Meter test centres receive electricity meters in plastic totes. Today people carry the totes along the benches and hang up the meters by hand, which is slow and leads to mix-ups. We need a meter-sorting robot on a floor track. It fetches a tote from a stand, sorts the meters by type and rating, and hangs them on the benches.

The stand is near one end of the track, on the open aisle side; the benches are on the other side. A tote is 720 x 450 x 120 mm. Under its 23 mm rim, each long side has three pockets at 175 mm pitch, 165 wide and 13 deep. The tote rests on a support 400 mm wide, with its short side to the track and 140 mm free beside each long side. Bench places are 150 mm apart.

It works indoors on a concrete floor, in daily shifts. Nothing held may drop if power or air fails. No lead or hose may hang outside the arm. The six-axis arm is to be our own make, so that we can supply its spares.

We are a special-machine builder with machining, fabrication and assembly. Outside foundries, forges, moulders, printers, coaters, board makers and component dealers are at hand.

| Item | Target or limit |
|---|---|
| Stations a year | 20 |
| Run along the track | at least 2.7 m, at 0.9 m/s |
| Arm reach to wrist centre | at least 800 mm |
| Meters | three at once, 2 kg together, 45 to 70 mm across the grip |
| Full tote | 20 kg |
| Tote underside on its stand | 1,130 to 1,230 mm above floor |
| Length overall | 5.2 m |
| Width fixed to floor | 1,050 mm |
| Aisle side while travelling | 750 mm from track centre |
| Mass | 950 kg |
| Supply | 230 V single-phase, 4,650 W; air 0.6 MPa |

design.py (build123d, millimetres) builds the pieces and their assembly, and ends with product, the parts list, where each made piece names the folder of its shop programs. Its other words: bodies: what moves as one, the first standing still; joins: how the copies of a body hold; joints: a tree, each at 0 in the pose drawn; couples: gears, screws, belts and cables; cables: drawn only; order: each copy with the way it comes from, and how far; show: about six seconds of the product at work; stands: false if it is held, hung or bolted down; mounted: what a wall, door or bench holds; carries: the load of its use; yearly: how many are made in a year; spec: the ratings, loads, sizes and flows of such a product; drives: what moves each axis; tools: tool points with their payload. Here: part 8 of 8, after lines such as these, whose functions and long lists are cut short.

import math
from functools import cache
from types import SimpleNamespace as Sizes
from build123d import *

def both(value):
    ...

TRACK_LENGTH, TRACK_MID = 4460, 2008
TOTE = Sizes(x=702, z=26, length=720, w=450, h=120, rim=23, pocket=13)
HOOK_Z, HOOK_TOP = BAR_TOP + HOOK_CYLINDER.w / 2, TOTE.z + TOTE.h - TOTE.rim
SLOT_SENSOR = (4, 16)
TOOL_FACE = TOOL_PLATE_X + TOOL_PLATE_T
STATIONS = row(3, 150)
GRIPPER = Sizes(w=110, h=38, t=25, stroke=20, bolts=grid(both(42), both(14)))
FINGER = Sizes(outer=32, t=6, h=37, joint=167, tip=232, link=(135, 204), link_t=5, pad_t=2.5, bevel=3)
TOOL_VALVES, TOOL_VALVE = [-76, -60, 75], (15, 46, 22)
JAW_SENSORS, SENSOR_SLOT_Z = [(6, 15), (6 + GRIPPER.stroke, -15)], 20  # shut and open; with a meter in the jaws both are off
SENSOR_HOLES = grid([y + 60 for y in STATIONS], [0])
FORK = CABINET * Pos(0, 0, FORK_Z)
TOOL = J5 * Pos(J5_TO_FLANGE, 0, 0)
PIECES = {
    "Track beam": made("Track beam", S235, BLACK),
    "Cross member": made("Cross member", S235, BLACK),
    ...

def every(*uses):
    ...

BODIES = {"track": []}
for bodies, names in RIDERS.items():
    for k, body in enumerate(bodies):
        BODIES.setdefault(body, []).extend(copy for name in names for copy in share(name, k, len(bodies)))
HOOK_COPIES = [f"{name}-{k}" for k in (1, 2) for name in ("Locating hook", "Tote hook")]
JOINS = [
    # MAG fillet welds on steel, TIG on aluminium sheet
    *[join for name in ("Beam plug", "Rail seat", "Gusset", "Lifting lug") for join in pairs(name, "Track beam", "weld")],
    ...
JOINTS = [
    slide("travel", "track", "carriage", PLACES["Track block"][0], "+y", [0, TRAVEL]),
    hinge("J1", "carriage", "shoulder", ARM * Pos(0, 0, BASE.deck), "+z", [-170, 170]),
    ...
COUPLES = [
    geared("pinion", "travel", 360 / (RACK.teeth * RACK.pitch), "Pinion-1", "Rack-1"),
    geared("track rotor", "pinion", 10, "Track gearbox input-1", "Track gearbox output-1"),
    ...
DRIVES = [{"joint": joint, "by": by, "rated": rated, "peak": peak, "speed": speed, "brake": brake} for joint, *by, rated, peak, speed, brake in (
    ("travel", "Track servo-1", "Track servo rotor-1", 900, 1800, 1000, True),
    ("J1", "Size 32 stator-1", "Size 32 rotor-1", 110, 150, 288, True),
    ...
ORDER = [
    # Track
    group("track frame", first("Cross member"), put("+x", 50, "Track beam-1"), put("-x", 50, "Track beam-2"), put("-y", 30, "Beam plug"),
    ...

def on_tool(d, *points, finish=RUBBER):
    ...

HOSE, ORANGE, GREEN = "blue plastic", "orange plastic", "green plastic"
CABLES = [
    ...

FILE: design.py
    *[on_tool(3, (62, valve + math.copysign(7.5, y - 40 - valve), z), (62, y - 40, z), (TOOL_FACE, y - 40, z), finish=HOSE) for valve, y in zip(TOOL_VALVES, STATIONS) for z in both(2)],
    *[on_tool(2, (TOOL_FACE + SENSOR_SLOT_Z, y + u + SLOT_SENSOR[1] / 2, v), (TOOL_FACE + SENSOR_SLOT_Z, hole, v), (TOOL_FACE + SENSOR_SLOT_Z, hole, s), (70, hole, s),
              (70, hole, 36 * s), (70, 150 + y / 15, 36 * s), (69, 150 + y / 15, 24 * s))
      for y, (hole, _) in zip(STATIONS, SENSOR_HOLES) for (u, v), s in zip(JAW_SENSORS, both(1))],
]

SHOW = [{"move": move, "seconds": seconds} for seconds, move in (
    (0.5, {"lift": 100}),
    (1.4, {"fork": -TOTE.x, "J1": 90, "J2": 22, "J3": -22, "J5": 90, **dict.fromkeys(("jaw 1", "jaw 3", "jaw 5"), GRIPPER.stroke)}),
    (1.6, {"travel": 1600, "lift": 0, "J2": 30, "J3": 8, "J5": 52}),
    (0.3, dict.fromkeys(("jaw 1", "jaw 3", "jaw 5"), 0)),
    (0.4, {"J2": 15, "J3": -20, "J5": 95}),
    (1.0, {"J1": -10, "J2": 25, "J3": -35, "J4": 45, "J5": 14, "J6": -45}),
    (0.3, dict.fromkeys(("jaw 1", "jaw 3", "jaw 5"), GRIPPER.stroke)),
    (0.6, dict.fromkeys(("J1", "J2", "J3", "J4", "J5", "J6", "jaw 1", "jaw 3", "jaw 5"), 0)))]

product = {
    "name": "Meter-sorting robot on a floor track",
    "yearly": 20,
    "pieces": PIECES,
    "bodies": BODIES,
    "joins": JOINS,
    "joints": JOINTS,
    "couples": COUPLES,
    "drives": DRIVES,
    "tools": [{"on": "Tool plate-1", "at": list((TOOL * Pos(FINGER.joint, 0, 0)).position), "payload_kg": 2},
              {"on": "Near stage bar-1", "at": list((FORK * Pos(TOTE.x, 0, HOOK_Z)).position), "payload_kg": 20}],
    "carries": [{"on": HOOK_COPIES, "newtons": 200}],
    "cables": CABLES,
    "order": ORDER,
    "show": SHOW,
    "stands": False,
    # The anchors are bonded 125 deep into the concrete, and are drawn and weighed only above the floor
    "mounted": every("Floor anchor", "Floor plate"),
    # The mass is an estimate: 330 kg that move, and 118 kg a metre of track.
    "spec": {"grams": 330000 + 118 * TRACK_LENGTH, "volts": 230, "watts": 4650},
}
